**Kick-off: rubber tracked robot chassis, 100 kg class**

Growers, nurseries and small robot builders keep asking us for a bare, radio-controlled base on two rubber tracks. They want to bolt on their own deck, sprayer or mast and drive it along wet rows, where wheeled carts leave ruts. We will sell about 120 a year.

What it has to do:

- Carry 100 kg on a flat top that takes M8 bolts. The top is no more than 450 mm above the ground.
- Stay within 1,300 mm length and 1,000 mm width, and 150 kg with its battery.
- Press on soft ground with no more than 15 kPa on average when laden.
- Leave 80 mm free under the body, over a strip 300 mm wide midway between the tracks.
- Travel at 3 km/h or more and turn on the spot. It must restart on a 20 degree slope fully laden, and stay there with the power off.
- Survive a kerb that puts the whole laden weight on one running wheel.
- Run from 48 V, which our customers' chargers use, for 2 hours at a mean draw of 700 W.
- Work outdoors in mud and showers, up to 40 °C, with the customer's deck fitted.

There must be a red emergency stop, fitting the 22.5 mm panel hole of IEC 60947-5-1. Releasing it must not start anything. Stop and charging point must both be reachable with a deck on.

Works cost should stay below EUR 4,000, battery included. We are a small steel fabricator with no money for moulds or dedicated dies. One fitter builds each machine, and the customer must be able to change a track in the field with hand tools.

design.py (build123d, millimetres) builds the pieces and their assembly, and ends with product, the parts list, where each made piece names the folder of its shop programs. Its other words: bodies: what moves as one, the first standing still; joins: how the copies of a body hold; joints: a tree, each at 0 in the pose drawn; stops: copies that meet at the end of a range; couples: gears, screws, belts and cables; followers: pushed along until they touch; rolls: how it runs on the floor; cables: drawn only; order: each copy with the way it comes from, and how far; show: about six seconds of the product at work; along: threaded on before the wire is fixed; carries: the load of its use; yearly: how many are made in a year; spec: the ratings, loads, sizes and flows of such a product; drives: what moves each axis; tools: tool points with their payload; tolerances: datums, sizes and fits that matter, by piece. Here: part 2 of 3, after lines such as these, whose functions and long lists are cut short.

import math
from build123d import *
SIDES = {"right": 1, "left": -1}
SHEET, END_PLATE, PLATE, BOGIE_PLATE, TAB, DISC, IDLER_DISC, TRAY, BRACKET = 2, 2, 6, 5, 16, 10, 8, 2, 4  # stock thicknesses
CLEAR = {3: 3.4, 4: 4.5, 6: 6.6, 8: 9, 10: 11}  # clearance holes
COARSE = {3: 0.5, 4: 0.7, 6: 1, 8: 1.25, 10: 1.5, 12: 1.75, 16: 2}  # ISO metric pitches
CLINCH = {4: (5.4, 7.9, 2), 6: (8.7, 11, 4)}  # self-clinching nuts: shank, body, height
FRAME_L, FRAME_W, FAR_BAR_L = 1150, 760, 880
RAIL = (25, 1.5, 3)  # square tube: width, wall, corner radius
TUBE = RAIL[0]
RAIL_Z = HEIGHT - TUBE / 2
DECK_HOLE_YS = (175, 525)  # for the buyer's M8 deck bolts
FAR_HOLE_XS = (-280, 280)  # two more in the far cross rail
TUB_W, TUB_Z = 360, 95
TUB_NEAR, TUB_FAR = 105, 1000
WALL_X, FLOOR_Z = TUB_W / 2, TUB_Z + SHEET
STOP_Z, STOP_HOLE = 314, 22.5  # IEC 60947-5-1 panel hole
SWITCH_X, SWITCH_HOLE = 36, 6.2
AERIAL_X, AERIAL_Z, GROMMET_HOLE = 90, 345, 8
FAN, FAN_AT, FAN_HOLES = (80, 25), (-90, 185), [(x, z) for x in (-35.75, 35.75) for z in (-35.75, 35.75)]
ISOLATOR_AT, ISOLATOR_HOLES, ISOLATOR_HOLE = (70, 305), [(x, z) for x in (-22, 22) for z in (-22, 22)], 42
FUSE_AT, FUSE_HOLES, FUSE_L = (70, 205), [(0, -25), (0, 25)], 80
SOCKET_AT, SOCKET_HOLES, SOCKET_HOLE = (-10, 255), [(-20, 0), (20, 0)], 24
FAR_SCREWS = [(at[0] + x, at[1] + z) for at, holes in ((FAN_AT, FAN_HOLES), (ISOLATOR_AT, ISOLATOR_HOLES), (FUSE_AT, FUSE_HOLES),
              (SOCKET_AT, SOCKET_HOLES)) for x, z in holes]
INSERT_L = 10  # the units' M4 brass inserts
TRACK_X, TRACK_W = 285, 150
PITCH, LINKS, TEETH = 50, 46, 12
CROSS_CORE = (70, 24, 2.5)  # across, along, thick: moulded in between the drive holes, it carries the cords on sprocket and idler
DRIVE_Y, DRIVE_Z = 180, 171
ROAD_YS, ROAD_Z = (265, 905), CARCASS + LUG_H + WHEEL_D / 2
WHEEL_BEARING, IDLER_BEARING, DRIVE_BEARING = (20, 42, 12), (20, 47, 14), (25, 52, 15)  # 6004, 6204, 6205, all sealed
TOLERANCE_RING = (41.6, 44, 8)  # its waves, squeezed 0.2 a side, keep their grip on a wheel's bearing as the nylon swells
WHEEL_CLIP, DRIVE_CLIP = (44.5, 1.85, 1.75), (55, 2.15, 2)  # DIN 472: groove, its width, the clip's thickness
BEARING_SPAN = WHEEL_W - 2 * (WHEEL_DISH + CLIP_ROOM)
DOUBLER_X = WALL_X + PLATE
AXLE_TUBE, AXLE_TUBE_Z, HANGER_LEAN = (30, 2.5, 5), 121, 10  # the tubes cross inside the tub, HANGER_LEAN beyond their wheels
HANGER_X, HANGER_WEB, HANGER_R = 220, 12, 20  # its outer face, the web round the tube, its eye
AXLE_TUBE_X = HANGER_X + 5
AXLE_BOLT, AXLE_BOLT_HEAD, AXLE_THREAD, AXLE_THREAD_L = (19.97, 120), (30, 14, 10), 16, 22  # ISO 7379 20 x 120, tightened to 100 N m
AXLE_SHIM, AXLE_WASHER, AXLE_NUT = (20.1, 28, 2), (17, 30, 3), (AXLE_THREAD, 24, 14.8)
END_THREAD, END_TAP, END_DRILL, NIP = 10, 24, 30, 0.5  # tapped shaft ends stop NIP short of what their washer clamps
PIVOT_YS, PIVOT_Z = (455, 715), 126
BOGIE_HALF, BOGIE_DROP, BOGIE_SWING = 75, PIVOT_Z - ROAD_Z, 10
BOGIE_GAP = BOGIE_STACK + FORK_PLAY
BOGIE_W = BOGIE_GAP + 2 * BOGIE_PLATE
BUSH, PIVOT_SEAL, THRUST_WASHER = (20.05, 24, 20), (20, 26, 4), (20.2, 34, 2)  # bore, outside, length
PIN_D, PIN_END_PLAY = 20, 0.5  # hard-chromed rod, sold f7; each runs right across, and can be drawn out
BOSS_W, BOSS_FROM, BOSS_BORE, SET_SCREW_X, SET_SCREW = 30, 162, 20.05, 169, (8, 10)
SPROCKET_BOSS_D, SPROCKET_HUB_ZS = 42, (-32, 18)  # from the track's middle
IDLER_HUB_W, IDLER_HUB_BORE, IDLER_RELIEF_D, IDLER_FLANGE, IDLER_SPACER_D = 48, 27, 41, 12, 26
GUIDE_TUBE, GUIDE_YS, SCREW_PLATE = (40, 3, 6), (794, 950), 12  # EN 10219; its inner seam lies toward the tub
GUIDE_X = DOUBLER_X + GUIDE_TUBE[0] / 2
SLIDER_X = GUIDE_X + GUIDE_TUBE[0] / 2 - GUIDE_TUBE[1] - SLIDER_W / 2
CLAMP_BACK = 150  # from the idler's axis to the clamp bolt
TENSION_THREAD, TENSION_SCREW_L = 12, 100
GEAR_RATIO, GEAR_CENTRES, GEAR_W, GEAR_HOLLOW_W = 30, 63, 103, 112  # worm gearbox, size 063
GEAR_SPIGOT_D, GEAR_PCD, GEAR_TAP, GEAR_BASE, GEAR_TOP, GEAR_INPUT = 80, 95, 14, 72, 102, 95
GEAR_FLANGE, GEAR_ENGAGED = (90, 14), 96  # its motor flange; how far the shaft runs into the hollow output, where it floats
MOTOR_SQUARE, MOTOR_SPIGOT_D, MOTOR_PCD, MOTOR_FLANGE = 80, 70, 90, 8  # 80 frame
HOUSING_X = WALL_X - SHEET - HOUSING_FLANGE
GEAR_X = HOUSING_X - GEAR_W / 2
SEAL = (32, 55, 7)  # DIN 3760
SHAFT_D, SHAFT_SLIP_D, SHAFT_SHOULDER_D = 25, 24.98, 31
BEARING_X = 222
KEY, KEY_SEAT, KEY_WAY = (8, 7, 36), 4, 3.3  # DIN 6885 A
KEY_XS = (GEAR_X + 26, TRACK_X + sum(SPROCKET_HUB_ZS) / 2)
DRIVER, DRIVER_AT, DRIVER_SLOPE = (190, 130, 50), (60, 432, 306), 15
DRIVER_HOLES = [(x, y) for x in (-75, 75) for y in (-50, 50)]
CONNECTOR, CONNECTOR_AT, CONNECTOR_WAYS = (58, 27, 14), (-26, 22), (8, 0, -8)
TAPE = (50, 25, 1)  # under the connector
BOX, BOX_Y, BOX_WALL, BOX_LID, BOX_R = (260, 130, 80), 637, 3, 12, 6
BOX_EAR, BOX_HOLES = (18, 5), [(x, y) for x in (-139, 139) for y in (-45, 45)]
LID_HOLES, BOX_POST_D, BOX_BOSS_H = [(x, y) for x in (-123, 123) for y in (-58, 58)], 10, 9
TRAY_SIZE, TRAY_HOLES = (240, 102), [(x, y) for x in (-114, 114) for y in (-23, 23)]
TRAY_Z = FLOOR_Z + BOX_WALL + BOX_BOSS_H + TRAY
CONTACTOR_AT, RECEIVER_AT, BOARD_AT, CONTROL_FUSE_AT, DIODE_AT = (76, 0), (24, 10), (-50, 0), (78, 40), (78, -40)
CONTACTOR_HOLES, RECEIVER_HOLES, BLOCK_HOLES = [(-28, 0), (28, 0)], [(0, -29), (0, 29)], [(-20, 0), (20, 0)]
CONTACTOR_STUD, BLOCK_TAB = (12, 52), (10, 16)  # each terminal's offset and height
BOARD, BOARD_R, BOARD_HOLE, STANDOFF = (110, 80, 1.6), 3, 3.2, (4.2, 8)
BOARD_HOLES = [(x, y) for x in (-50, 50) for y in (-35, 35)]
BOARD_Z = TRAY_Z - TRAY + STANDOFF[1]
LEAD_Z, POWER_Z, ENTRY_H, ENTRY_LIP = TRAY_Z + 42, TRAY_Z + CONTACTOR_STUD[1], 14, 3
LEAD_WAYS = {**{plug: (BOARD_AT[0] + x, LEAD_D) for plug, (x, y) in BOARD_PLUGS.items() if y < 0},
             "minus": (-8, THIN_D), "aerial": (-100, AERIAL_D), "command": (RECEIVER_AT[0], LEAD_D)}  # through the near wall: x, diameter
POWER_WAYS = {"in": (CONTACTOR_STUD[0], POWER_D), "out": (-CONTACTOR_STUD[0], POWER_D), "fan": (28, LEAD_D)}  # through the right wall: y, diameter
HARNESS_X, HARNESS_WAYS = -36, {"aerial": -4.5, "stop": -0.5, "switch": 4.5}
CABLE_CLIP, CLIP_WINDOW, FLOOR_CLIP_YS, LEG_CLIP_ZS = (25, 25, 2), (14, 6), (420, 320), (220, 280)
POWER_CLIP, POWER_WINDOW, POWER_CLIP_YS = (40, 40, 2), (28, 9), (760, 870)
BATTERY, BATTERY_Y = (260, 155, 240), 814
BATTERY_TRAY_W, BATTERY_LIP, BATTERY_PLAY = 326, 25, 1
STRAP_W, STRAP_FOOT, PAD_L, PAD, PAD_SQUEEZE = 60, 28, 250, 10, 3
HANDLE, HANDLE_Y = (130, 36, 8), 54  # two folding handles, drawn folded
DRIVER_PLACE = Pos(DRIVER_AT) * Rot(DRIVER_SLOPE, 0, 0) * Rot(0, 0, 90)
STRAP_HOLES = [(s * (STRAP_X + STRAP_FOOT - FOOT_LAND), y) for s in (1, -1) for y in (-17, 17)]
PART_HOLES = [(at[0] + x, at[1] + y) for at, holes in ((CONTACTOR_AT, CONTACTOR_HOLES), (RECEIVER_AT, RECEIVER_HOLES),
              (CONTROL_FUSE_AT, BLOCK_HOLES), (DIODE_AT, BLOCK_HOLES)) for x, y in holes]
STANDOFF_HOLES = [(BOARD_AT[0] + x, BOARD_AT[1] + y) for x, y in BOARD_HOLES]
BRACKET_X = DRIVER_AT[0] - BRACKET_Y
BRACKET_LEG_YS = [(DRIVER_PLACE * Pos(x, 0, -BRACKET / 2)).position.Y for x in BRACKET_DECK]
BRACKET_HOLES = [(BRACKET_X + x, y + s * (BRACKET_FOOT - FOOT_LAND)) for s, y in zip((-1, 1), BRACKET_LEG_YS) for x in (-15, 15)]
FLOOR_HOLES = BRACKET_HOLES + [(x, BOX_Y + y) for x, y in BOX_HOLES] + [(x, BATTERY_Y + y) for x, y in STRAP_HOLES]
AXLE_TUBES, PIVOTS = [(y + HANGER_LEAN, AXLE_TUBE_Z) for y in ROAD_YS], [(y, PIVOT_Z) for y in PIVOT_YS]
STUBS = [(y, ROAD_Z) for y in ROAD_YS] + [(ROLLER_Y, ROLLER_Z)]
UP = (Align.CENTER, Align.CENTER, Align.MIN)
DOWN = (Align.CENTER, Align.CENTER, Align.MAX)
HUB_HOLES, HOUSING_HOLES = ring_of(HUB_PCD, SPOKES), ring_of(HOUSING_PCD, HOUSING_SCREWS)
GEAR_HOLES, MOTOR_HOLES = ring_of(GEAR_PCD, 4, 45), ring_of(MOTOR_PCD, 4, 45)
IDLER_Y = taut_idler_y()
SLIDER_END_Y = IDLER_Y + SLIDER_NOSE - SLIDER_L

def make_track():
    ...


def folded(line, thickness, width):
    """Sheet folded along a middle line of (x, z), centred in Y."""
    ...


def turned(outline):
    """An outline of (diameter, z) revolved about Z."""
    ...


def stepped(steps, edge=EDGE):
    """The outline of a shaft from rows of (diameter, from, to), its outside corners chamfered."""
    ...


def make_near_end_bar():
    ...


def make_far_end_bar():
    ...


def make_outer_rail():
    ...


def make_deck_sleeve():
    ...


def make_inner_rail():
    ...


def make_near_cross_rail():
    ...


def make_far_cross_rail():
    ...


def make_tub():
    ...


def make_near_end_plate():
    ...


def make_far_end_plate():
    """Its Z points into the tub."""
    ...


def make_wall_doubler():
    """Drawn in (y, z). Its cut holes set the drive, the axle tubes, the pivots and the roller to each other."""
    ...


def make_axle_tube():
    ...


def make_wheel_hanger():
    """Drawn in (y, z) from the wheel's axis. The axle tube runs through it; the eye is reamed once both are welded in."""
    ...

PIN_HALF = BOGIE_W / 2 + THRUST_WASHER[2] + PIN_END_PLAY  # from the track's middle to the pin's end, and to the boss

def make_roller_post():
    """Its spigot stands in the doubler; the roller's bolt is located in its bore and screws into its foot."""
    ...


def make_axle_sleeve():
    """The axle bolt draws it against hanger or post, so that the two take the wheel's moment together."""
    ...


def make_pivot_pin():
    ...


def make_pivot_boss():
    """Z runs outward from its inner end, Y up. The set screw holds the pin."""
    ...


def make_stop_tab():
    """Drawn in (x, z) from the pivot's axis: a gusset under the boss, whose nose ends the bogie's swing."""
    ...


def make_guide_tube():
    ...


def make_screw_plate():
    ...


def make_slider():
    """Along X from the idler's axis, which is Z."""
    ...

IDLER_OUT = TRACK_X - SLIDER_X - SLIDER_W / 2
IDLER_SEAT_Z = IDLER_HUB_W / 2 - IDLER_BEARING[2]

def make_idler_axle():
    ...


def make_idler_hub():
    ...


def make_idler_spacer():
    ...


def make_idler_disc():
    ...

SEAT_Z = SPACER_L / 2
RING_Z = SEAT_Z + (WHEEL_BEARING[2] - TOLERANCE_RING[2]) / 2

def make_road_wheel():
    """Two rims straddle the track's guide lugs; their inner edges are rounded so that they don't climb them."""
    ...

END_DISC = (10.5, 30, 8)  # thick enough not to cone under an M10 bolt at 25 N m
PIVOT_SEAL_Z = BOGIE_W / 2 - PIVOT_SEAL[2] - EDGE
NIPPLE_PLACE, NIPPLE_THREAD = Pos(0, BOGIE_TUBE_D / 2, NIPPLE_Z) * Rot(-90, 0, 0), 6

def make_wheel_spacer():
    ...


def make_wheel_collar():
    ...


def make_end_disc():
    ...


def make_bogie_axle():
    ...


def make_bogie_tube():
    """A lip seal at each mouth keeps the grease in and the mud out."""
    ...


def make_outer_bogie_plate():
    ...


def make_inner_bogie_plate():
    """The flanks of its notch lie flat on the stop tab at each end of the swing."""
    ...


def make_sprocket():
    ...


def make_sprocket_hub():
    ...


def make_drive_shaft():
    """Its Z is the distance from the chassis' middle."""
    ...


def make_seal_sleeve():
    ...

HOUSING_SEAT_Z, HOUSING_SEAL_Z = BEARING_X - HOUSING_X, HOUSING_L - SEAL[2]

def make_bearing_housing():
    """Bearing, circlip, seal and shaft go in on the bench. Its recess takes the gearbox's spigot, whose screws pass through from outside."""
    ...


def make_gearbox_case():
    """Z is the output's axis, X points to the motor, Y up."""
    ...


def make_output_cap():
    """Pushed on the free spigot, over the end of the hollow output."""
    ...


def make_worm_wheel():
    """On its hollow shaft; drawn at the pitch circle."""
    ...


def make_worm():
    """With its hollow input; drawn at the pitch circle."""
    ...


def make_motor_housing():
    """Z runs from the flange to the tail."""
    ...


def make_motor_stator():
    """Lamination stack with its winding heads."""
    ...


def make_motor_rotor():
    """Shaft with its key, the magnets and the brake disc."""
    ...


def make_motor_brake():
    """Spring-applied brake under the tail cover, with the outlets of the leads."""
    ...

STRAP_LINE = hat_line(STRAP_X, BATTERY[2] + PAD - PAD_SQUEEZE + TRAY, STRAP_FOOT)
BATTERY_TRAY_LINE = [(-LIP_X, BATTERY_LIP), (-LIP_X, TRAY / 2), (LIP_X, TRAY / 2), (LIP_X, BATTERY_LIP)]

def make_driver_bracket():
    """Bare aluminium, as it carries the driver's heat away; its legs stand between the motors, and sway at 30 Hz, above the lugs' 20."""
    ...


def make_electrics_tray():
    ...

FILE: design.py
def make_battery_tray():
    """Its X runs along the chassis."""
    with BuildPart() as p:
        add(folded(BATTERY_TRAY_LINE, TRAY, BATTERY_TRAY_W))
        with Locations([(y, x) for x, y in STRAP_HOLES]):
            Hole(CLEAR[6] / 2)
    return p.part


def make_battery_strap():
    with BuildPart() as p:
        add(folded(STRAP_LINE, TRAY, STRAP_W))
        with Locations(STRAP_HOLES):
            Hole(CLEAR[6] / 2)
    return p.part


def make_battery_pad():
    with BuildPart() as p:
        with BuildSketch():
            RectangleRounded(PAD_L, STRAP_W, 5)
        extrude(amount=PAD)
    return p.part


def make_interface_board():
    with BuildPart() as p:
        with BuildSketch():
            RectangleRounded(BOARD[0], BOARD[1], BOARD_R)
            with Locations(BOARD_HOLES):
                Circle(BOARD_HOLE / 2, mode=Mode.SUBTRACT)
        extrude(amount=BOARD[2])
    return p.part


DRIVER_PHASES = {"left": (44, 52, 60), "right": (-10, -22, -34)}  # along its right face
DRIVER_INPUTS = {"minus": -48, "plus": -30, "right hall": -8, "left hall": 12, "receiver": 32, "control": 50}  # across its far face
TERMINAL_Z, TERMINAL = 16, 6
BATTERY_POLES, CHARGE_X, POLE_Z, BATTERY_PLUG = {"plus": 35, "minus": 55}, -60, 130, (46, 12, 22)  # shrouded plugs on its far face


def make_motor_driver():
    length, width, height = DRIVER
    with BuildPart() as p:
        Box(length, width, height, align=UP)
        fillet(p.edges().filter_by(Axis.X).group_by(Axis.Z)[-1], 2)
        with Locations([(x, -width / 2, TERMINAL_Z) for xs in DRIVER_PHASES.values() for x in xs]):
            Box(7, 2 * TERMINAL, 10)
        with Locations([(length / 2, y, TERMINAL_Z) for y in DRIVER_INPUTS.values()]):
            Box(2 * TERMINAL, 13, 10)
        with Locations(DRIVER_HOLES):
            Cylinder(4 / 2, 10, align=UP, mode=Mode.SUBTRACT)
    return p.part


def make_phase_connector():
    length, width, height = CONNECTOR
    with BuildPart() as p:
        Box(length, width, height - 3, align=UP)
        fillet(p.edges().filter_by(Axis.X).group_by(Axis.Z)[-1], 2)
        Box(length / 3, width / 3, height, align=UP)
        with Locations((length / 4, 0, height - 3)):
            Box(1, width, 2, mode=Mode.SUBTRACT)
    return p.part


def make_connector_tape():
    with BuildPart() as p:
        Box(*TAPE, align=UP)
    return p.part


def make_battery():
    with BuildPart() as p:
        Box(*BATTERY, align=UP)
        fillet(p.edges().filter_by(Axis.Z), 6)
        with Locations((sum(BATTERY_POLES.values()) / 2, (BATTERY[1] + BATTERY_PLUG[1]) / 2, POLE_Z)):
            Box(*BATTERY_PLUG)
        with Locations((CHARGE_X, BATTERY[1] / 2, POLE_Z)):
            Cylinder(11, 2 * BATTERY_PLUG[1], rotation=(90, 0, 0))
        with BuildSketch(Plane.XY.offset(BATTERY[2])):
            with Locations((0, HANDLE_Y), (0, -HANDLE_Y)):
                RectangleRounded(HANDLE[0], HANDLE[1], 10)
            Rectangle(HANDLE[0] - 24, 2 * HANDLE_Y + HANDLE[1] - 28, mode=Mode.SUBTRACT)
        extrude(amount=HANDLE[2])
    return p.part


def entry_span(ways):
    """The middle and the length of the window that a row of leads passes."""
    low, high = min(at for at, _ in ways.values()), max(at for at, _ in ways.values())
    return (low + high) / 2, high - low + ENTRY_H + 2


# On the outer faces of the box's near and right walls: X runs along the wall and Z outward
LEAD_ENTRY = Plane((0, -BOX[1] / 2, LEAD_Z - FLOOR_Z), x_dir=(1, 0, 0), z_dir=(0, -1, 0))
POWER_ENTRY = Plane((BOX[0] / 2, 0, POWER_Z - FLOOR_Z), x_dir=(0, 1, 0), z_dir=(1, 0, 0))


def make_control_box():
    length, width, height = BOX
    with BuildPart() as p:
        with BuildSketch():
            RectangleRounded(length + 2 * BOX_EAR[0], width - 2 * BOX_R, BOX_R)
            with Locations(BOX_HOLES):
                Circle(CLEAR[6] / 2, mode=Mode.SUBTRACT)
        extrude(amount=BOX_EAR[1])
        with BuildSketch():
            RectangleRounded(length, width, BOX_R)
        extrude(amount=height)
        with BuildSketch(Plane.XY.offset(BOX_WALL)):
            RectangleRounded(length - 2 * BOX_WALL, width - 2 * BOX_WALL, BOX_R - BOX_WALL)
            with Locations(LID_HOLES):
                RectangleRounded(BOX_POST_D, BOX_POST_D, 3, mode=Mode.SUBTRACT)
        extrude(amount=height, mode=Mode.SUBTRACT)
        with Locations([(x, y, BOX_WALL) for x, y in TRAY_HOLES]):
            Cylinder(BOX_POST_D / 2, BOX_BOSS_H, align=UP)
            Cylinder(4 / 2, BOX_BOSS_H, align=UP, mode=Mode.SUBTRACT)
        with Locations([(x, y, height) for x, y in LID_HOLES]):
            Cylinder(4 / 2, INSERT_L, align=DOWN, mode=Mode.SUBTRACT)
        for wall, ways in ((LEAD_ENTRY, LEAD_WAYS), (POWER_ENTRY, POWER_WAYS)):
            middle, span = entry_span(ways)
            with BuildSketch(wall):
                with Locations((middle, 0)):
                    SlotOverall(span, ENTRY_H)
            extrude(amount=-BOX_WALL, mode=Mode.SUBTRACT)
    return p.part


def make_control_box_lid():
    """Its foamed-in gasket is not drawn"""
    with BuildPart() as p:
        with BuildSketch():
            RectangleRounded(BOX[0], BOX[1], BOX_R)
        extrude(amount=BOX_LID)
        fillet(p.edges().group_by(Axis.Z)[-1], 2)
        with BuildSketch():
            RectangleRounded(BOX[0] - 2 * BOX_WALL, BOX[1] - 2 * BOX_WALL, BOX_R - BOX_WALL)
            with Locations(LID_HOLES):
                RectangleRounded(BOX_POST_D, BOX_POST_D, 3, mode=Mode.SUBTRACT)
        extrude(amount=BOX_LID - BOX_WALL, mode=Mode.SUBTRACT)
        with Locations(LID_HOLES):
            Hole(CLEAR[4] / 2)
    return p.part


def entry_grommet(ways):
    """A rubber membrane that closes round each lead; z = 0 is the wall's outer face."""
    middle, span = entry_span(ways)
    with BuildPart() as p:
        for z0, z1, lip in ((0, 2, ENTRY_LIP), (-BOX_WALL, 0, 0), (-BOX_WALL - 2, -BOX_WALL, 0.7)):
            with BuildSketch(Plane.XY.offset(z0)):
                with Locations((middle, 0)):
                    SlotOverall(span + 2 * lip, ENTRY_H + 2 * lip)
            extrude(amount=z1 - z0)
        for at, d in ways.values():
            with Locations((at, 0)):
                Hole(d / 2)
    return p.part


def mounting_foot(length, width, holes):
    """The 5 mm base that a unit is screwed down by."""
    with BuildPart() as p:
        with BuildSketch():
            RectangleRounded(length, width, 5)
            with Locations(holes):
                Circle(CLEAR[4] / 2, mode=Mode.SUBTRACT)
        extrude(amount=5)
    return p.part


def panel_unit(length, width, depth, holes):
    """The base of a unit on the far plate's inner face, with its threaded inserts; Z points into the tub."""
    with BuildPart() as p:
        with BuildSketch():
            RectangleRounded(length, width, 4)
        extrude(amount=depth)
        with Locations(holes):
            Cylinder(4 / 2, INSERT_L, align=UP, mode=Mode.SUBTRACT)
    return p.part


BOOT_Z, BOOT_REACH, SOCKET_L = 20, 34, 32  # the power leads' distance from the far plate; the isolator's boots; the socket's shell


def make_fuse_holder():
    """Its cover closes over both studs; the leads leave at its ends."""
    with BuildPart() as p:
        add(panel_unit(30, FUSE_L, BOOT_Z + 12, FUSE_HOLES))
        fillet(p.edges().group_by(Axis.Z)[-1], 3)
    return p.part


def make_isolator():
    """The knob stands out through the plate; the leads leave by boots, downward and to the right."""
    with BuildPart() as p:
        add(panel_unit(58, 58, INSERT_L + 1, ISOLATOR_HOLES))
        Cylinder(24, 42, align=UP)
        Cylinder(ISOLATOR_HOLE / 2 - 0.5, END_PLATE + 4, align=DOWN)
        Box(38, 9, END_PLATE + 22, align=DOWN)
        with Locations(Pos(0, 0, BOOT_Z) * Rot(90, 0, 0), Pos(0, 0, BOOT_Z) * Rot(0, 90, 0)):
            Cylinder(8, BOOT_REACH, align=UP)
    return p.part


def make_charge_socket():
    """Drawn with its cap on."""
    with BuildPart() as p:
        add(panel_unit(50, 30, INSERT_L + 1, SOCKET_HOLES))
        Cylinder(11, SOCKET_L, align=UP)
        Cylinder(SOCKET_HOLE / 2 - 0.3, END_PLATE + 14, align=DOWN)
    return p.part


def make_fan():
    """Frame, struts and hub; the blades are not drawn"""
    width, depth = FAN
    with BuildPart() as p:
        add(panel_unit(width, width, depth, FAN_HOLES))
        Hole(width / 2 - 2)
        with Locations((0, 0, depth)):
            Cylinder(17, depth - 3, align=DOWN)
            with PolarLocations(0, 2):
                Box(width, 4, 3, align=DOWN)
                Box(4, width, 3, align=DOWN)
    return p.part


def make_control_fuse():
    with BuildPart() as p:
        add(mounting_foot(52, 16, BLOCK_HOLES))
        Box(28, 14, BLOCK_TAB[1], align=UP)
        Box(11, 4, BLOCK_TAB[1] + 6, align=UP)
    return p.part


def make_return_diode():
    with BuildPart() as p:
        add(mounting_foot(52, 16, BLOCK_HOLES))
        Box(28, 14, BLOCK_TAB[1], align=UP)
    return p.part


def make_contactor():
    with BuildPart() as p:
        add(mounting_foot(68, 30, CONTACTOR_HOLES))
        Cylinder(20, CONTACTOR_STUD[1] - 6, align=UP)
        with Locations((0, CONTACTOR_STUD[0]), (0, -CONTACTOR_STUD[0])):
            Cylinder(3, CONTACTOR_STUD[1] + 6, align=UP)
        Box(30, 3, CONTACTOR_STUD[1] + 6, align=UP)
        with Locations((-18, 0, 34)):
            Box(8, 12, 8)
    return p.part


def make_receiver():
    with BuildPart() as p:
        add(mounting_foot(20, 70, RECEIVER_HOLES))
        Box(28, 45, 16, align=UP)
    return p.part


def make_stop_button():
    """The barrel; z = 0 is the panel's face."""
    return turned([(10.1, -14), (22, -14), (22, 0), (29, 0), (29, 4), (10.1, 4), (10.1, -2), (16, -2), (16, -9), (10.1, -9)])


def make_stop_button_head():
    with BuildPart() as p:
        with BuildSketch(Plane.XZ):
            with BuildLine():
                Polyline((19, 25), (20, 24), (20, 13), (16, 8), (5, 8), (5, -2), (7.5, -2), (7.5, -5), (5, -5), (5, -13), (0, -13), (0, 28))
                RadiusArc((0, 28), (19, 25), 62)
            make_face()
        revolve(axis=Axis.Z)
    return p.part


def make_contact_block():
    """Its collar is the stop button's panel nut."""
    with BuildPart() as p:
        Cylinder(15, 14, align=DOWN)
        with Locations((0, 0, -14)):
            Box(30, 38, 28, align=DOWN)
        Cylinder(11, 13, align=DOWN, mode=Mode.SUBTRACT)
        Cylinder(5.5, 17, align=DOWN, mode=Mode.SUBTRACT)
    return p.part


def make_power_switch():
    with BuildPart() as p:
        Cylinder(3, 6, align=UP)
        Cylinder(1.8, 15, align=UP)
        Cylinder(3, END_PLATE, align=DOWN)
        with Locations((0, 0, -END_PLATE)):
            Box(13, 8, 10, align=DOWN)
            Box(10, 0.8, 15, align=DOWN)
    return p.part


def make_grommet():
    return turned([(2, 1.5), (12, 1.5), (12, 0), (GROMMET_HOLE, 0), (GROMMET_HOLE, -END_PLATE), (9.5, -END_PLATE),
                   (GROMMET_HOLE - 1, -END_PLATE - 2), (2, -END_PLATE - 2)])


def cable_clip(base, window):
    """The leads run along Y."""
    width, height = window
    with BuildPart() as p:
        Box(*base, align=UP)
        with Locations((0, 0, base[2])):
            Box(width + 3, 8, height + 1.5, align=UP)
            Box(width, 8, height, align=UP, mode=Mode.SUBTRACT)
    return p.part


def tube_plug(section):
    width, wall, radius = section
    with BuildPart() as p:
        with BuildSketch():
            RectangleRounded(width, width, radius)
        extrude(amount=1.5)
        with BuildSketch():
            RectangleRounded(width - 2 * wall, width - 2 * wall, radius - wall)
        extrude(amount=-12)
        Box(width - 2 * wall - 5, width - 2 * wall - 5, 12, align=DOWN, mode=Mode.SUBTRACT)
    return p.part


# ---------------------------------------------------------------- standard parts

HEX = {8: (13, 5.3), 10: (16, 6.4), 12: (18, 7.5)}  # ISO 4017: across flats, head
ROUND_HEAD = {("cap", 6): (10, 10, 6, 5), ("cap", 8): (13, 13, 8, 6), ("button", 10): (17.5, 9, 5.5, 6),
              ("pan", 3): (5.6, 4, 2.4, 2), ("pan", 4): (8, 5.5, 3.1, 2.5)}  # at the face, at the top, height, socket
CLAMP_WASHER, PIVOT_WASHER = (10.5, 25, 4), (11, 34, 3)
LOCK_NUT, SWITCH_NUT = (TENSION_THREAD, 18, 10.8), (6, 10, 3.2)
SCREW_OUT = SLIDER_END_Y - GUIDE_YS[0] + SCREW_PLATE + LOCK_NUT[2] + 2  # wound back so far, the tension screw is out of plate and nut


def hex_bolt(d, length):
    with BuildPart() as p:
        with BuildSketch():
            RegularPolygon(HEX[d][0] / 2, 6, major_radius=False)
        extrude(amount=HEX[d][1])
        Cylinder(d / 2, length, align=DOWN)
    return p.part


def screw(kind, d, length):
    face, top, height, socket = ROUND_HEAD[kind, d]
    with BuildPart() as p:
        add(turned([(0, -length), (d, -length), (d, 0), (face, 0), (face, height / 4), (top, height), (0, height)]))
        with BuildSketch(Plane.XY.offset(height)):
            RegularPolygon(socket / 2, 6, major_radius=False)
        extrude(amount=-height / 2, mode=Mode.SUBTRACT)
    return p.part


def hex_nut(d, flats, height):
    with BuildPart() as p:
        with BuildSketch():
            RegularPolygon(flats / 2, 6, major_radius=False)
            Circle(d / 2, mode=Mode.SUBTRACT)
        extrude(amount=height)
    return p.part


def ring(bore, outside, length):
    return turned([(bore, 0), (outside, 0), (outside, length), (bore, length)])


def raceway(bore, outside, width, play=0):
    """The inner ring's shoulders and groove, as (diameter, z)."""
    shoulder, groove = (bore + share * (outside - bore) + play for share in (0.32, 0.2))
    return [(d, width * share) for d, share in ((shoulder, 0.3), (groove, 0.4), (groove, 0.6), (shoulder, 0.7))]


def inner_ring(bore, outside, width):
    race = raceway(bore, outside, width)
    return turned([(bore, 0), (race[0][0], 0), *race, (race[0][0], width), (bore, width)])


def outer_ring(bore, outside, width):
    """With its seals, and its balls as one bead in the raceway"""
    balls, land = raceway(bore, outside, width, 0.1), outside - 0.32 * (outside - bore)
    return turned([(balls[0][0], 0.3), (land, 0.3), (land, 0), (outside, 0), (outside, width), (land, width), (land, width - 0.3),
                   (balls[0][0], width - 0.3), *balls[::-1]])


def clinch_nut(d):
    shank, body, height = CLINCH[d]
    return turned([(d, -0.9), (shank, -0.9), (shank, 0), (body, 0), (body, height), (d, height)])


def circlip(groove, _, thickness):
    """As it sits in its groove."""
    with BuildPart() as p:
        with BuildSketch():
            Circle(groove / 2)
            with Locations((0.7, 0)):
                Circle(groove / 2 - 3.4, mode=Mode.SUBTRACT)
            with Locations((groove / 2 - 4.1, 5), (groove / 2 - 4.1, -5)):
                Circle(2.7)
                Circle(1.25, mode=Mode.SUBTRACT)
            Rectangle(groove, 5, align=(Align.MIN, Align.CENTER), mode=Mode.SUBTRACT)
        extrude(amount=thickness)
    return p.part


def lip_seal(bore, outside, width):
    wall = min(2, (outside - bore) / 6)
    return turned([(outside, 0), (outside, width), (bore, width), (bore, width - 1.5 * wall), (bore + 2 * wall, width - wall),
                   (outside - 2 * wall, width - wall), (outside - 2 * wall, 0)])


def make_axle_bolt():
    (d, length), (head, height, socket) = AXLE_BOLT, AXLE_BOLT_HEAD
    with BuildPart() as p:
        add(turned([(0, -length - AXLE_THREAD_L), *stepped([(AXLE_THREAD, -length - AXLE_THREAD_L, -length), (d, -length, 0), (head, 0, height)]),
                    (0, height)]))
        with BuildSketch(Plane.XY.offset(height)):
            RegularPolygon(socket / 2, 6, major_radius=False)
        extrude(amount=-height / 2, mode=Mode.SUBTRACT)
    return p.part


def make_set_screw():
    d, length = SET_SCREW
    with BuildPart() as p:
        add(turned([(0, -length), (d - 3, -length), (d, 1.5 - length), (d, 0), (0, 0)]))
        with BuildSketch():
            RegularPolygon(d / 4, 6, major_radius=False)
        extrude(amount=-3, mode=Mode.SUBTRACT)
    return p.part


def make_grease_nipple():
    with BuildPart() as p:
        add(turned([(0, -4), (NIPPLE_THREAD, -4), (NIPPLE_THREAD, 3), (4.8, 3.5), (4.8, 5.5), (6.5, 7), (6.5, 8), (4, 10), (0, 10)]))
        with BuildSketch():
            RegularPolygon(3.5, 6, major_radius=False)
        extrude(amount=3)
    return p.part


def make_tolerance_ring():
    """Drawn as a plain band at the free height of its waves"""
    with BuildPart() as p:
        add(ring(*TOLERANCE_RING))
        Box(TOLERANCE_RING[1], 3, TOLERANCE_RING[2], align=(Align.MIN, Align.CENTER, Align.MIN), mode=Mode.SUBTRACT)
    return p.part


def make_key():
    with BuildPart() as p:
        with BuildSketch(Plane.YZ.offset(SHAFT_D / 2 - KEY_SEAT)):
            SlotOverall(KEY[2], KEY[0], rotation=90)
        extrude(amount=KEY[1])
    return p.part


# ---------------------------------------------------------------- places

def across(side, x, y, z):
    """On one side, x from the middle: Z points outward and Y up."""
    return Plane((side * x, y, z), x_dir=(0, side, 0), z_dir=(side, 0, 0)).location


def both(x, spots):
    """On the right at each (y, z), then on the left."""
    return [across(side, x, y, z) for side in SIDES.values() for y, z in spots]


def lengthwise(x, y, z):
    """Z points along the chassis and Y up."""
    return Plane((x, y, z), x_dir=(-1, 0, 0), z_dir=(0, 1, 0)).location


def up(z, x=0, y=0):
    return Pos(x, y, z)


def down(z, x=0, y=0):
    return Pos(x, y, z) * Rot(180, 0, 0)


def copies(piece, places, *offsets):
    """The piece at each offset in each place."""
    return [place * offset * piece for place in places for offset in offsets or [Pos()]]


ALONG = Rot(0, 0, 90)
DRIVES, SHAFTS = both(TRACK_X, [(DRIVE_Y, DRIVE_Z)]), both(0, [(DRIVE_Y, DRIVE_Z)])
IDLERS, BOGIES = both(TRACK_X, [(IDLER_Y, DRIVE_Z)]), both(TRACK_X, PIVOTS)
SHAFT_ENDS = [end for drive_place, idler_place in zip(DRIVES, IDLERS) for end in (
    drive_place * up(SPROCKET_HUB_ZS[1]), idler_place * up(IDLER_HUB_W / 2))]
STUB_WHEELS, END_WHEELS = both(TRACK_X, STUBS), both(TRACK_X, STUBS[:2])
BOGIE_WHEELS = both(TRACK_X, [(y + s * BOGIE_HALF, ROAD_Z) for y in PIVOT_YS for s in (-1, 1)])
WHEELS = STUB_WHEELS + BOGIE_WHEELS
GEARBOXES = [across(1, side * GEAR_X, DRIVE_Y, DRIVE_Z) for side in SIDES.values()]
WORMS = [lengthwise(side * GEAR_X, DRIVE_Y, DRIVE_Z + GEAR_CENTRES) for side in SIDES.values()]
MOTORS = [place * up(GEAR_INPUT) for place in WORMS]
TENSION_SCREWS = [lengthwise(side * GUIDE_X, 0, DRIVE_Z) for side in SIDES.values()]
CLAMPS = both(GUIDE_X + GUIDE_TUBE[0] / 2, [(IDLER_Y - CLAMP_BACK, DRIVE_Z)])
PANEL = Plane.XZ.offset(END_PLATE - TUB_NEAR).location
FAR_PANEL = Plane.XZ.offset(-TUB_FAR).location
LEG_CLIP_YS = (BRACKET_LEG_YS[0] - BRACKET / 2, BRACKET_LEG_YS[1] + BRACKET / 2)
CABLE_CLIPS = [*[up(FLOOR_Z, HARNESS_X, y) for y in FLOOR_CLIP_YS], Pos(BRACKET_X, LEG_CLIP_YS[0], LEG_CLIP_ZS[0]) * Rot(90, 0, 0),
               *[lengthwise(BRACKET_X + s * (CABLE_CLIP[0] + 2) / 2, LEG_CLIP_YS[1], LEG_CLIP_ZS[1]) for s in (1, -1)]]
POWER_CLIPS = [Plane((WALL_X - SHEET, y, POWER_Z), x_dir=(0, 0, 1), z_dir=(-1, 0, 0)).location for y in POWER_CLIP_YS]
IN_BOX, ON_TRAY, ON_BATTERY_TRAY = Pos(0, BOX_Y, FLOOR_Z), Pos(0, BOX_Y, TRAY_Z), Pos(0, BATTERY_Y, FLOOR_Z + TRAY)
DECK_HOLES = [(s * (FRAME_W - TUBE) / 2, y) for s in SIDES.values() for y in DECK_HOLE_YS] + [(x, TUB_FAR + TUBE / 2) for x in FAR_HOLE_XS]


def facing_out(side, x, y):
    """X points along the chassis and Z outward, on the idler's level."""
    return Plane((side * x, y, DRIVE_Z), x_dir=(0, 1, 0), z_dir=(side, 0, 0)).location


if __name__ == "__main__":
    cap_screw_8, floor_screw, unit_screw = screw("cap", 8, 20), screw("cap", 6, 12), screw("pan", 4, 10)
    assembly = Compound(children=[
        Pos() * make_tub(),  # Tub-1
        PANEL * up(-END_PLATE, 0, TUB_Z) * make_near_end_plate(),  # Near end plate-1
        FAR_PANEL * up(-END_PLATE, 0, TUB_Z) * make_far_end_plate(),  # Far end plate-1
        Pos(0, TUBE / 2, RAIL_Z) * make_near_end_bar(),  # Near end bar-1
        Pos(0, FRAME_L - TUBE / 2, RAIL_Z) * make_far_end_bar(),  # Far end bar-1
        Pos(0, TUB_NEAR - END_PLATE - TUBE / 2, RAIL_Z) * make_near_cross_rail(),  # Near cross rail-1
        Pos(0, TUB_FAR + TUBE / 2, RAIL_Z) * make_far_cross_rail(),  # Far cross rail-1
        *copies(make_outer_rail(), [Pos(s * (FRAME_W - TUBE) / 2, FRAME_L / 2, RAIL_Z) * ALONG for s in SIDES.values()]),  # Outer rail
        *copies(make_inner_rail(), [Pos(s * (WALL_X + TUBE / 2), (TUBE + TUB_FAR) / 2, RAIL_Z) * ALONG for s in SIDES.values()]),  # Inner rail
        *copies(make_deck_sleeve(), [up(RAIL_Z, x, y) for x, y in DECK_HOLES]),  # Deck sleeve
        *copies(tube_plug(RAIL), both(FRAME_W / 2, [(TUBE / 2, RAIL_Z)]) + both(FAR_BAR_L / 2, [(FRAME_L - TUBE / 2, RAIL_Z)])),  # Tube plug
        *copies(make_wall_doubler(), [across(1, WALL_X, 0, 0), across(1, -DOUBLER_X, 0, 0)]),  # Wall doubler
        *copies(make_axle_tube(), [Pos(0, y, z) for y, z in AXLE_TUBES]),  # Axle tube
        *copies(tube_plug(AXLE_TUBE), both(AXLE_TUBE_X, AXLE_TUBES)),  # Axle tube plug
        *copies(make_wheel_hanger(), [across(1, x, y, ROAD_Z) for x in (HANGER_X - TAB, -HANGER_X) for y in ROAD_YS]),  # Wheel hanger
        *copies(make_roller_post(), both(DOUBLER_X, STUBS[2:])),  # Roller post
        *copies(make_pivot_boss(), both(BOSS_FROM, PIVOTS)),  # Pivot boss
        *copies(make_pivot_pin(), [across(1, 0, y, z) for y, z in PIVOTS]),  # Pivot pin
        *copies(make_set_screw(), [up(z + PIN_D / 2 + SET_SCREW[1], s * SET_SCREW_X, y) for s in SIDES.values() for y, z in PIVOTS]),  # Set screw, thread lock
        *copies(make_stop_tab(), BOGIES, up(-TRACK_X, TAB / 2) * Rot(0, -90, 0)),  # Stop tab
        *copies(clinch_nut(6), [down(TUB_Z, x, y) for x, y in FLOOR_HOLES]),  # Floor nut
        *copies(make_track(), [Pos(s * TRACK_X, 0, 0) for s in SIDES.values()]),  # Track

        *copies(make_road_wheel(), WHEELS),  # Road wheel
        *copies(make_tolerance_ring(), WHEELS, down(-RING_Z), up(RING_Z)),  # Tolerance ring
        *copies(outer_ring(*WHEEL_BEARING), WHEELS, down(-SEAT_Z), up(SEAT_Z)),  # Wheel bearing outer ring
        *copies(inner_ring(*WHEEL_BEARING), WHEELS, down(-SEAT_Z), up(SEAT_Z)),  # Wheel bearing inner ring
        *copies(make_wheel_spacer(), WHEELS, up(-SEAT_Z)),  # Wheel spacer
        *copies(circlip(*WHEEL_CLIP), WHEELS, up(BEARING_SPAN / 2)),  # Wheel circlip
        *copies(make_axle_sleeve(), STUB_WHEELS, up(HANGER_X - TRACK_X)),  # Axle sleeve
        *copies(ring(*AXLE_SHIM), STUB_WHEELS, up(BEARING_SPAN / 2)),  # Wheel washer
        *copies(make_axle_bolt(), STUB_WHEELS, up(BEARING_SPAN / 2 + AXLE_SHIM[2])),  # Axle bolt, thread lock
        *copies(ring(*AXLE_WASHER), END_WHEELS, down(HANGER_X - TAB - TRACK_X)),  # Axle nut washer
        *copies(hex_nut(*AXLE_NUT), END_WHEELS, down(HANGER_X - TAB - AXLE_WASHER[2] - TRACK_X)),  # Axle nut, thread lock
        *copies(make_inner_bogie_plate(), BOGIES, up(-BOGIE_W / 2)),  # Inner bogie plate
        *copies(make_outer_bogie_plate(), BOGIES, up(BOGIE_GAP / 2)),  # Outer bogie plate
        *copies(make_bogie_tube(), BOGIES),  # Bogie tube
        *copies(ring(*BUSH), BOGIES, up(-PIVOT_SEAL_Z), down(PIVOT_SEAL_Z)),  # Pivot bush
        *copies(lip_seal(*PIVOT_SEAL), BOGIES, down(-PIVOT_SEAL_Z), up(PIVOT_SEAL_Z)),  # Pivot seal
        *copies(make_grease_nipple(), BOGIES, NIPPLE_PLACE),  # Grease nipple
        *copies(make_bogie_axle(), BOGIE_WHEELS),  # Bogie axle
        *copies(make_wheel_collar(), BOGIE_WHEELS, down(-BEARING_SPAN / 2), up(BEARING_SPAN / 2)),  # Wheel collar
        *copies(ring(*CLAMP_WASHER), BOGIE_WHEELS, down(-BOGIE_W / 2), up(BOGIE_W / 2)),  # Axle washer
        *copies(screw("button", END_THREAD, 25), BOGIE_WHEELS, down(-BOGIE_W / 2 - CLAMP_WASHER[2]), up(BOGIE_W / 2 + CLAMP_WASHER[2])),  # Axle screw, thread lock

        *copies(ring(*THRUST_WASHER), BOGIES, up(-PIN_HALF), down(PIN_HALF)),  # Thrust washer
        *copies(ring(*PIVOT_WASHER), BOGIES, up(PIN_HALF)),  # Pivot washer
        *copies(hex_bolt(END_THREAD, 20), BOGIES, up(PIN_HALF + PIVOT_WASHER[2])),  # Pivot bolt, thread lock

        *copies(make_guide_tube(), [facing_out(s, GUIDE_X, sum(GUIDE_YS) / 2) for s in SIDES.values()]),  # Guide tube
        *copies(make_screw_plate(), TENSION_SCREWS, down(GUIDE_YS[0])),  # Screw plate
        *copies(hex_nut(*LOCK_NUT), TENSION_SCREWS, down(GUIDE_YS[0] - SCREW_PLATE)),  # Lock nut
        *copies(hex_bolt(TENSION_THREAD, TENSION_SCREW_L), TENSION_SCREWS, down(SLIDER_END_Y - TENSION_SCREW_L)),  # Tension screw
        *copies(make_slider(), [facing_out(s, SLIDER_X, IDLER_Y) for s in SIDES.values()]),  # Slider
        *copies(ring(*CLAMP_WASHER), CLAMPS),  # Clamp washer
        *copies(hex_bolt(END_THREAD, 30), CLAMPS, up(CLAMP_WASHER[2])),  # Clamp bolt, thread lock
        *copies(make_idler_axle(), IDLERS, up(-IDLER_OUT)),  # Idler axle
        *copies(make_idler_hub(), IDLERS),  # Idler hub
        *copies(make_idler_disc(), IDLERS, up(-IDLER_DISC / 2)),  # Idler disc
        *copies(cap_screw_8, IDLERS, *[up(IDLER_DISC / 2, x, y) for x, y in HUB_HOLES]),  # Idler screw, thread lock
        *copies(outer_ring(*IDLER_BEARING), IDLERS, down(-IDLER_SEAT_Z), up(IDLER_SEAT_Z)),  # Idler bearing outer ring
        *copies(inner_ring(*IDLER_BEARING), IDLERS, down(-IDLER_SEAT_Z), up(IDLER_SEAT_Z)),  # Idler bearing inner ring
        *copies(make_idler_spacer(), IDLERS, up(-IDLER_SEAT_Z)),  # Idler spacer

        *copies(make_gearbox_case(), GEARBOXES),  # Gearbox case
        *copies(make_worm_wheel(), SHAFTS, up(GEAR_X)),  # Worm wheel
        *copies(make_output_cap(), SHAFTS, down(GEAR_X - GEAR_W / 2)),  # Output cap
        *copies(make_worm(), WORMS),  # Worm
        *copies(make_motor_housing(), MOTORS),  # Motor housing
        *copies(make_motor_stator(), MOTORS),  # Motor stator
        *copies(make_motor_rotor(), MOTORS),  # Motor rotor
        *copies(make_motor_brake(), MOTORS),  # Motor brake
        *copies(screw("cap", 6, 20), MOTORS, *[up(MOTOR_FLANGE, x, y) for x, y in MOTOR_HOLES]),  # Motor screw, thread lock
        *copies(make_bearing_housing(), SHAFTS, up(HOUSING_X)),  # Bearing housing
        *copies(screw("cap", 8, 40), SHAFTS, *[up(DOUBLER_X, x, y) for x, y in GEAR_HOLES]),  # Gearbox screw, thread lock
        *copies(screw("cap", 8, 25), SHAFTS, *[up(DOUBLER_X, x, y) for x, y in HOUSING_HOLES]),  # Housing screw, thread lock
        *copies(make_drive_shaft(), SHAFTS),  # Drive shaft
        *copies(make_key(), SHAFTS, *[up(x) for x in KEY_XS]),  # Key
        *copies(outer_ring(*DRIVE_BEARING), SHAFTS, up(BEARING_X)),  # Drive bearing outer ring
        *copies(inner_ring(*DRIVE_BEARING), SHAFTS, up(BEARING_X)),  # Drive bearing inner ring
        *copies(make_seal_sleeve(), SHAFTS, up(BEARING_X + DRIVE_BEARING[2])),  # Seal sleeve
        *copies(circlip(*DRIVE_CLIP), SHAFTS, up(BEARING_X + DRIVE_BEARING[2])),  # Drive circlip
        *copies(lip_seal(*SEAL), SHAFTS, up(HOUSING_X + HOUSING_SEAL_Z)),  # Shaft seal
        *copies(make_sprocket_hub(), DRIVES),  # Sprocket hub
        *copies(make_sprocket(), DRIVES, up(-DISC / 2)),  # Sprocket
        *copies(cap_screw_8, DRIVES, *[up(DISC / 2, x, y) for x, y in HUB_HOLES]),  # Sprocket screw, thread lock
        *copies(make_end_disc(), SHAFT_ENDS),  # End disc
        *copies(hex_bolt(END_THREAD, 25), SHAFT_ENDS, up(END_DISC[2])),  # End bolt, thread lock

        DRIVER_PLACE * make_driver_bracket(),  # Driver bracket-1
        DRIVER_PLACE * make_motor_driver(),  # Motor driver-1
        DRIVER_PLACE * up(DRIVER[2], *CONNECTOR_AT) * make_connector_tape(),  # Connector tape-1
        DRIVER_PLACE * up(DRIVER[2] + TAPE[2], *CONNECTOR_AT) * make_phase_connector(),  # Phase connector-1
        *copies(unit_screw, [DRIVER_PLACE * down(-BRACKET, x, y) for x, y in DRIVER_HOLES]),  # Driver screw, thread lock
        *copies(floor_screw, [up(FLOOR_Z + BRACKET, x, y) for x, y in BRACKET_HOLES]),  # Bracket screw, thread lock
        IN_BOX * make_control_box(),  # Control box-1
        IN_BOX * up(BOX[2]) * make_control_box_lid(),  # Control box lid-1
        *copies(screw("pan", 4, 20), [IN_BOX * up(BOX[2] + BOX_LID, x, y) for x, y in LID_HOLES]),  # Lid screw
        *copies(floor_screw, [IN_BOX * up(BOX_EAR[1], x, y) for x, y in BOX_HOLES]),  # Box screw, nylon patch
        IN_BOX * LEAD_ENTRY.location * entry_grommet(LEAD_WAYS),  # Lead grommet-1
        IN_BOX * POWER_ENTRY.location * entry_grommet(POWER_WAYS),  # Power grommet-1
        ON_TRAY * up(-TRAY) * make_electrics_tray(),  # Electrics tray-1
        *copies(unit_screw, [ON_TRAY * up(0, x, y) for x, y in TRAY_HOLES]),  # Tray screw, nylon patch
        *copies(clinch_nut(4), [ON_TRAY * down(-TRAY, x, y) for x, y in PART_HOLES]),  # Tray nut
        *copies(unit_screw, [ON_TRAY * up(5, x, y) for x, y in PART_HOLES]),  # Unit screw
        *copies(ring(3, *STANDOFF), [ON_TRAY * up(-TRAY, x, y) for x, y in STANDOFF_HOLES]),  # Standoff
        Pos(BOARD_AT[0], BOX_Y + BOARD_AT[1], BOARD_Z) * make_interface_board(),  # Interface board-1
        *copies(screw("pan", 3, 6), [up(BOARD_Z + BOARD[2], x, BOX_Y + y) for x, y in STANDOFF_HOLES]),  # Board screw
        ON_TRAY * up(0, *CONTROL_FUSE_AT) * make_control_fuse(),  # Control fuse-1
        ON_TRAY * up(0, *DIODE_AT) * make_return_diode(),  # Return diode-1
        ON_TRAY * up(0, *CONTACTOR_AT) * make_contactor(),  # Contactor-1
        ON_TRAY * up(0, *RECEIVER_AT) * make_receiver(),  # Receiver-1
        FAR_PANEL * up(0, *FUSE_AT) * make_fuse_holder(),  # Main fuse-1
        FAR_PANEL * up(0, *ISOLATOR_AT) * make_isolator(),  # Isolator-1
        FAR_PANEL * up(0, *SOCKET_AT) * make_charge_socket(),  # Charge socket-1
        FAR_PANEL * up(0, *FAN_AT) * make_fan(),  # Fan-1
        *copies(unit_screw, [FAR_PANEL * down(-END_PLATE, x, z) for x, z in FAR_SCREWS]),  # Panel screw, thread lock
        Pos(0, BATTERY_Y, FLOOR_Z) * ALONG * make_battery_tray(),  # Battery tray-1
        ON_BATTERY_TRAY * make_battery(),  # Battery-1
        ON_BATTERY_TRAY * up(BATTERY[2] - PAD_SQUEEZE) * make_battery_pad(),  # Battery pad-1
        ON_BATTERY_TRAY * make_battery_strap(),  # Battery strap-1
        *copies(floor_screw, [ON_BATTERY_TRAY * up(TRAY, x, y) for x, y in STRAP_HOLES]),  # Strap screw, thread lock
        PANEL * up(0, 0, STOP_Z) * make_stop_button(),  # Stop button-1
        PANEL * up(0, 0, STOP_Z) * make_stop_button_head(),  # Stop button head-1
        PANEL * up(-END_PLATE, 0, STOP_Z) * make_contact_block(),  # Contact block-1
        PANEL * up(0, SWITCH_X, STOP_Z) * make_power_switch(),  # Power switch-1
        PANEL * up(0, SWITCH_X, STOP_Z) * hex_nut(*SWITCH_NUT),  # Switch nut-1
        PANEL * up(0, AERIAL_X, AERIAL_Z) * make_grommet(),  # Grommet-1
        *copies(cable_clip(CABLE_CLIP, CLIP_WINDOW), CABLE_CLIPS),  # Cable clip
        *copies(cable_clip(POWER_CLIP, POWER_WINDOW), POWER_CLIPS),  # Power clip
    ])


# ---------------------------------------------------------------- the product

def named(piece, group=0, size=1):
    """The names of the copies in a piece's group-th set of so many."""
    return [f"{piece}-{group * size + k + 1}" for k in range(size)]


def one(piece, group=0):
    return named(piece, group)[0]


def put(names, way, travel):
    return {"put": names if isinstance(names, list) else [names], "from": list(way), "travel": travel}


def each(names, way, travel):
    return [put(name, way, travel) for name in names]


def made(material, finish, **more):
    return {"material": material, "finish": finish, **more}


def bought(name, finish, material="steel", **more):
    return {"bought": name, "finish": finish, "material": material, **more}


def thread(d, start, end, male=False, pitch=None):
    return {"male": male, "d": d, "pitch": pitch or COARSE[d], "from": list(start), "to": list(end)}


def inserts(holes):
    return [thread(4, (x, y, 0), (x, y, INSERT_L)) for x, y in holes]


def hinge(name, on, at, axis=(-1, 0, 0), **more):
    return {"name": name, "type": "hinge", "on": on, "moves": name, "at": list(at), "axis": list(axis), **more}


def lead(d, colour, *corners, bend=4):
    """A cable along straight runs, with bends of so many diameters' radius where there is room."""
    corners = [Vector(c) for c in corners]
    runs = [b - a for a, b in zip(corners, corners[1:])]
    room = [run.length * (0.95 if k in (0, len(runs) - 1) else 0.48) for k, run in enumerate(runs)]
    through = [(corners[0], runs[0])]
    for k, (before, after) in enumerate(zip(runs, runs[1:])):
        back = min(bend * d * max(math.tan(math.radians(before.get_angle(after)) / 2), 0.5), room[k], room[k + 1])
        through += [(corners[k + 1] - before.normalized() * back, before), (corners[k + 1] + after.normalized() * back, after)]
    through.append((corners[-1], runs[-1]))
    return {"d": d, "finish": f"{colour} plastic", "through": [["chassis", list(at), list(way.normalized())] for at, way in through]}


BLACK, ZINC, BLACKENED = "#1b1b1d paint", "zinc steel", "blackened steel"
S235, S355, C45, SHAFT_STEEL = "mild steel S235", "structural steel S355", "steel C45", "hardened shaft steel"
FREE_CUTTING, STAINLESS, WEAR_STEEL = "free-cutting steel 11SMnPb30", "stainless steel 304", "wear steel 450 HB"
ALUMINIUM_BAR, ALUMINIUM_SHEET, NYLON, FOAM = "aluminium 6061-T6", "aluminium 5052-H32", "PA6", "foam"
GEARBOX = "worm gearbox size 063, 30:1, 120 N m at 2800 rpm and 160 N m at 1400 rpm, hollow output 25 mm, input 19 mm"
MOTOR = "brushless motor 80 frame, 48 V 1000 W 3000 rpm 3.2 N m, with Hall sensors, thermistor and 4 N m spring brake"
STOP = "emergency stop button 22 mm, latching, 40 mm head"
CONTROL_BOX = f"flanged enclosure {BOX[0]} x {BOX[1]} x {BOX[2] + BOX_LID}, IP66, with gasketed lid and two membrane windows"

made_pieces = {
    **dict.fromkeys(["Tub", "Near end plate", "Far end plate", "Near end bar", "Far end bar", "Near cross rail", "Far cross rail",
                     "Outer rail", "Inner rail", "Deck sleeve", "Stop tab", "Guide tube", "Screw plate",
                     "Inner bogie plate", "Outer bogie plate", "Idler disc"], made(S235, BLACK)),
    **dict.fromkeys(["Wall doubler", "Axle tube", "Wheel hanger", "Roller post", "Pivot boss", "Bogie tube"], made(S355, BLACK)),
    **dict.fromkeys(["Slider", "Idler axle"], made(S355, ZINC)),
    **dict.fromkeys(["Wheel spacer", "Wheel collar", "Axle sleeve", "Idler spacer", "End disc"], made(FREE_CUTTING, BLACKENED)),
    **dict.fromkeys(["Bogie axle", "Drive shaft", "Sprocket hub", "Idler hub"], made(C45, BLACKENED)),
    "Pivot pin": made(SHAFT_STEEL, "chrome"),
    "Seal sleeve": made(STAINLESS, "stainless steel"),
    "Sprocket": made(WEAR_STEEL, BLACK),
    "Road wheel": made(NYLON, "#18181a plastic"),
    "Bearing housing": made(ALUMINIUM_BAR, "black anodised aluminium"),
    **dict.fromkeys(["Battery tray", "Battery strap"], made(ALUMINIUM_SHEET, BLACK)),
    **dict.fromkeys(["Driver bracket", "Electrics tray"], made(ALUMINIUM_SHEET, "aluminium")),
    "Battery pad": made(FOAM, "black rubber"),
    "Interface board": made("FR4", "green plastic"),
}

bought_pieces = {
    # Its compound weighs 6.3 kg, its tapered cores 1.1 kg, the cords over their wings the rest
    "Track": bought(f"rubber track {TRACK_W} x {PITCH} x {LINKS}, endless, with steel cords and a hardened steel cross core "
                    f"{CROSS_CORE[0]} x {CROSS_CORE[1]} x {CROSS_CORE[2]} in each link", "#48484a rubber", "rubber NR", grams=7600),
    "Gearbox case": bought(GEARBOX, "#26272a paint", "aluminium", grams=3400, threads=[
        *[thread(8, (x, y, s * GEAR_W / 2), (x, y, s * (GEAR_W / 2 - GEAR_TAP))) for x, y in GEAR_HOLES for s in (1, -1)],
        *[thread(6, (GEAR_INPUT, GEAR_CENTRES + y, z), (GEAR_INPUT - GEAR_FLANGE[1], GEAR_CENTRES + y, z)) for y, z in MOTOR_HOLES]]),
    "Worm wheel": bought(GEARBOX, "bronze", "bronze", grams=2000),
    "Worm": bought(GEARBOX, "steel", grams=800),
    "Output cap": bought("protective cap for the gearbox's 80 mm spigot", "black plastic", "LDPE"),
    "Motor housing": bought(MOTOR, "#1f1f21 paint", "aluminium", grams=450),
    "Motor stator": bought(MOTOR, "copper", grams=1900),
    "Motor rotor": bought(MOTOR, "steel", grams=1250),
    "Motor brake": bought(MOTOR, "#1f1f21 paint", grams=800),
    # The drive's bearing has both rings pressed, and the idler's have a tight seat, hence their wider play
    **{f"{use} bearing {part} ring": bought(f"deep groove ball bearing {size}", "steel")
       for use, size in (("Wheel", "6004-2RS"), ("Idler", "6204-2RS C3"), ("Drive", "6205-2RS C3")) for part in ("outer", "inner")},
    "Tolerance ring": bought("split corrugated tolerance ring AN 42 x 8, strip 0.4", "stainless steel", "stainless spring steel 301",
                             flexible=True, grams=4),
    "Wheel circlip": bought("internal circlip DIN 472 42 x 1.75", "stainless steel", "stainless spring steel 301", flexible=True),
    "Drive circlip": bought("internal circlip DIN 472 52 x 2", BLACKENED, "spring steel", flexible=True),
    "Shaft seal": bought("radial shaft seal DIN 3760 32 x 55 x 7", "black rubber", "rubber NBR", grams=15),
    "Key": bought("parallel key DIN 6885 A 8 x 7 x 36", "steel"),
    "Pivot bush": bought("plain bush 20 x 24 x 20, oil-filled", "bronze", "sintered bronze"),
    "Pivot seal": bought("lip seal G 20 x 26 x 4", "black rubber", "rubber NBR", grams=2),
    "Thrust washer": bought("thrust washer 20 x 34 x 2", "black plastic", "acetal (POM)"),
    "Grease nipple": bought("grease nipple DIN 71412 A M6", ZINC, threads=[thread(NIPPLE_THREAD, (0, 0, 0), (0, 0, -4), True)]),
    "Tube plug": bought("tube insert 25 x 25", "black plastic", "LDPE"),
    "Axle tube plug": bought("tube insert 30 x 30", "black plastic", "LDPE"),
    "Pivot washer": bought("large washer ISO 7094 M10", ZINC),
    "Pivot bolt, thread lock": {"bought": "ISO4017 M10x20"},
    "Set screw, thread lock": bought("cup point set screw ISO 4029 M8 x 10", BLACKENED,
                                     threads=[thread(SET_SCREW[0], (0, 0, 0), (0, 0, -SET_SCREW[1]), True)]),
    "Axle bolt, thread lock": bought("shoulder screw ISO 7379 20 x 120, M16, class 12.9", BLACKENED, "alloy steel 42CrMo4", threads=[
        thread(AXLE_THREAD, (0, 0, -AXLE_BOLT[1]), (0, 0, -AXLE_BOLT[1] - AXLE_THREAD_L), True)]),
    "Wheel washer": bought("support washer DIN 988 20 x 28 x 2", BLACKENED),
    "Axle nut washer": {"bought": f"ISO7089 M{AXLE_THREAD}", "finish": BLACKENED},
    "Axle nut, thread lock": {"bought": f"ISO4032 M{AXLE_THREAD}", "finish": BLACKENED},
    "End bolt, thread lock": {"bought": "ISO4017 M10x25"},
    **dict.fromkeys(["Clamp washer", "Axle washer"], bought("thick washer DIN 7349 M10", BLACKENED)),
    "Clamp bolt, thread lock": {"bought": "ISO4017 M10x30"},
    "Axle screw, thread lock": {"bought": "ISO7380 M10x25", "finish": BLACKENED},
    "Tension screw": {"bought": f"ISO4017 M{TENSION_THREAD}x{TENSION_SCREW_L}"},
    "Lock nut": {"bought": f"ISO4032 M{TENSION_THREAD}"},
    "Gearbox screw, thread lock": {"bought": "ISO4762 M8x40", "finish": BLACKENED},
    **dict.fromkeys(["Idler screw, thread lock", "Sprocket screw, thread lock"], {"bought": "ISO4762 M8x20", "finish": BLACKENED}),
    "Housing screw, thread lock": {"bought": "ISO4762 M8x25", "finish": BLACKENED},
    "Motor screw, thread lock": {"bought": "ISO4762 M6x20", "finish": BLACKENED},
    **dict.fromkeys(["Bracket screw, thread lock", "Strap screw, thread lock", "Box screw, nylon patch"], {"bought": "ISO4762 M6x12"}),
    **dict.fromkeys(["Driver screw, thread lock", "Tray screw, nylon patch", "Panel screw, thread lock", "Unit screw"], {"bought": "ISO7045 M4x10"}),
    "Lid screw": {"bought": "ISO7045 M4x20"},
    "Board screw": {"bought": "ISO7045 M3x6"},
    "Floor nut": {"bought": "CLINCH M6"},
    "Tray nut": {"bought": "CLINCH M4"},
    "Standoff": {"bought": f"STANDOFF M3x{STANDOFF[1]}"},
    "Motor driver": bought("potted dual-channel brushless driver 48 V 2 x 50 A, Hall, thermistor, RC and enable inputs, neutral interlock, brake relay",
                           "#a9a7a3 paint", "aluminium", grams=1300, threads=[thread(4, (x, y, 0), (x, y, 10)) for x, y in DRIVER_HOLES]),
    "Phase connector": bought("3-way plug and socket 50 A", "#ece8d8 plastic", "PA6", grams=30),
    "Connector tape": bought("double-sided foam tape 25 x 1", "grey rubber", "foam"),
    "Battery": bought("lithium battery 48 V 40 Ah with BMS protection (60 A lasting, 120 A for 10 s), thermistor, shrouded plugs and two handles",
                      "#202022 plastic", "ABS", grams=15300),
    "Main fuse": bought("bolt-down fuse 100 A 58 V in its covered holder", "black plastic", "PA6", grams=80, threads=inserts(FUSE_HOLES)),
    "Isolator": bought("panel battery isolator switch 48 V 150 A, IP66, with terminal boots", "#a8231c plastic", "PA6", grams=180,
                       threads=inserts(ISOLATOR_HOLES)),
    "Charge socket": bought("panel socket 2-pole 60 V 15 A, IP67, with cap", "black plastic", "PA6", grams=35, threads=inserts(SOCKET_HOLES)),
    "Fan": bought("fan 80 x 25, 48 V 3 W, 80 m3/h, IP68", "black plastic", "PBT-GF30", grams=100, threads=inserts(FAN_HOLES)),
    "Control box": bought(CONTROL_BOX, "#202022 plastic", "PC", threads=[
        *[thread(4, (x, y, BOX_WALL + BOX_BOSS_H), (x, y, BOX_WALL)) for x, y in TRAY_HOLES],
        *[thread(4, (x, y, BOX[2]), (x, y, BOX[2] - INSERT_L)) for x, y in LID_HOLES]]),
    "Control box lid": bought("lid of the " + CONTROL_BOX, "#202022 plastic", "PC"),
    "Lead grommet": bought("membrane cable entry for eight leads, IP66", "black rubber", "rubber EPDM"),
    "Power grommet": bought("membrane cable entry for three leads, IP66", "black rubber", "rubber EPDM"),
    "Control fuse": bought("blade fuse 3 A 58 V in its holder", "black plastic", "PA6", grams=10),
    "Return diode": bought("rectifier module 100 V 60 A, insulated base", "black plastic", "PA6", grams=30),
    "Contactor": bought("sealed DC contactor 100 A lasting, 200 A for 1 min, with mirror contact, coil 48 V 4 W", "black plastic", "PA6", grams=200),
    "Receiver": bought("radio receiver 2.4 GHz, 9 channels, 5 V, failsafe, with coaxial aerial", "black plastic", "ABS", grams=20),
    "Stop button": bought(STOP, "black plastic", "PA6", grams=15, threads=[thread(22, (0, 0, 0), (0, 0, -14), True, 1)]),
    "Stop button head": bought(STOP, "#e01b30 plastic", "PC", grams=15),
    "Contact block": bought("sealed contact block 2 NC 60 V 3 A with M22 collar", "black plastic", "PA6", grams=30,
                            threads=[thread(22, (0, 0, 0), (0, 0, -13), pitch=1)]),
    "Power switch": bought("sealed toggle switch off-on-(start) 60 V 3 A, M6 bush", "chrome", grams=6,
                           threads=[thread(6, (0, 0, -END_PLATE), (0, 0, 6), True, 0.75)]),
    "Switch nut": {"bought": "ISO4035 M6x0.75", "finish": BLACKENED},
    "Cable clip": bought("cable clip 25 x 25 on foam tape", "black plastic", "PA6"),
    "Power clip": bought("cable clip 40 x 40 on foam tape", "black plastic", "PA6"),
    "Grommet": bought("grommet 8 x 2", "black rubber", "rubber EPDM"),
}

BELOW, ABOVE, NEAR, FAR = (0, 0, -1), (0, 0, 1), (0, -1, 0), (0, 1, 0)
bodies = {"chassis": [], "stop button": ["Stop button head-1"]}
joints = [{"name": "stop button", "type": "slide", "on": "chassis", "moves": "stop button", "at": [0, TUB_NEAR, STOP_Z], "axis": FAR,
           "range": [0, 4], "holds_by": ["Stop button-1", "Stop button head-1"]}]
# Bushes, seals, clinch nuts and tube plugs are sold oversize for their press, and are drawn at their holes' size
joins, couples, stops, followers, drives = [], [], [], [], []
welding = [put("Tub-1", ABOVE, 10), *each(named("Floor nut", 0, len(FLOOR_HOLES)), BELOW, 10)]
axle_welding, running_gear, cartridges, driving, tracking = [], [], [], [], []


def join(kind, first, others):
    joins.extend([first, other, kind] for other in others)


def wheel_group(w, way):
    """On the bench: the outer bearing is pressed to its shoulder and clipped, the inner one up to the spacer."""
    out, inward, wheel, clip = (way, 0, 0), (-way, 0, 0), one("Road wheel", w), one("Wheel circlip", w)
    waves, outer, inner = (named(name, w, 2) for name in ("Tolerance ring", "Wheel bearing outer ring", "Wheel bearing inner ring"))
    join("snap", wheel, [*waves, clip])
    joins.extend([wave, bearing, "press"] for wave, bearing in zip(waves, outer))
    bodies[f"wheel {w + 1}"] = [wheel, *waves, *outer, clip]
    return [put(wheel, ABOVE, 10), put(waves[0], inward, 25), put(waves[1], out, 25), put([outer[1], inner[1]], out, 25), put(clip, out, 20),
            put(one("Wheel spacer", w), inward, 90), put([outer[0], inner[0]], inward, 25)]
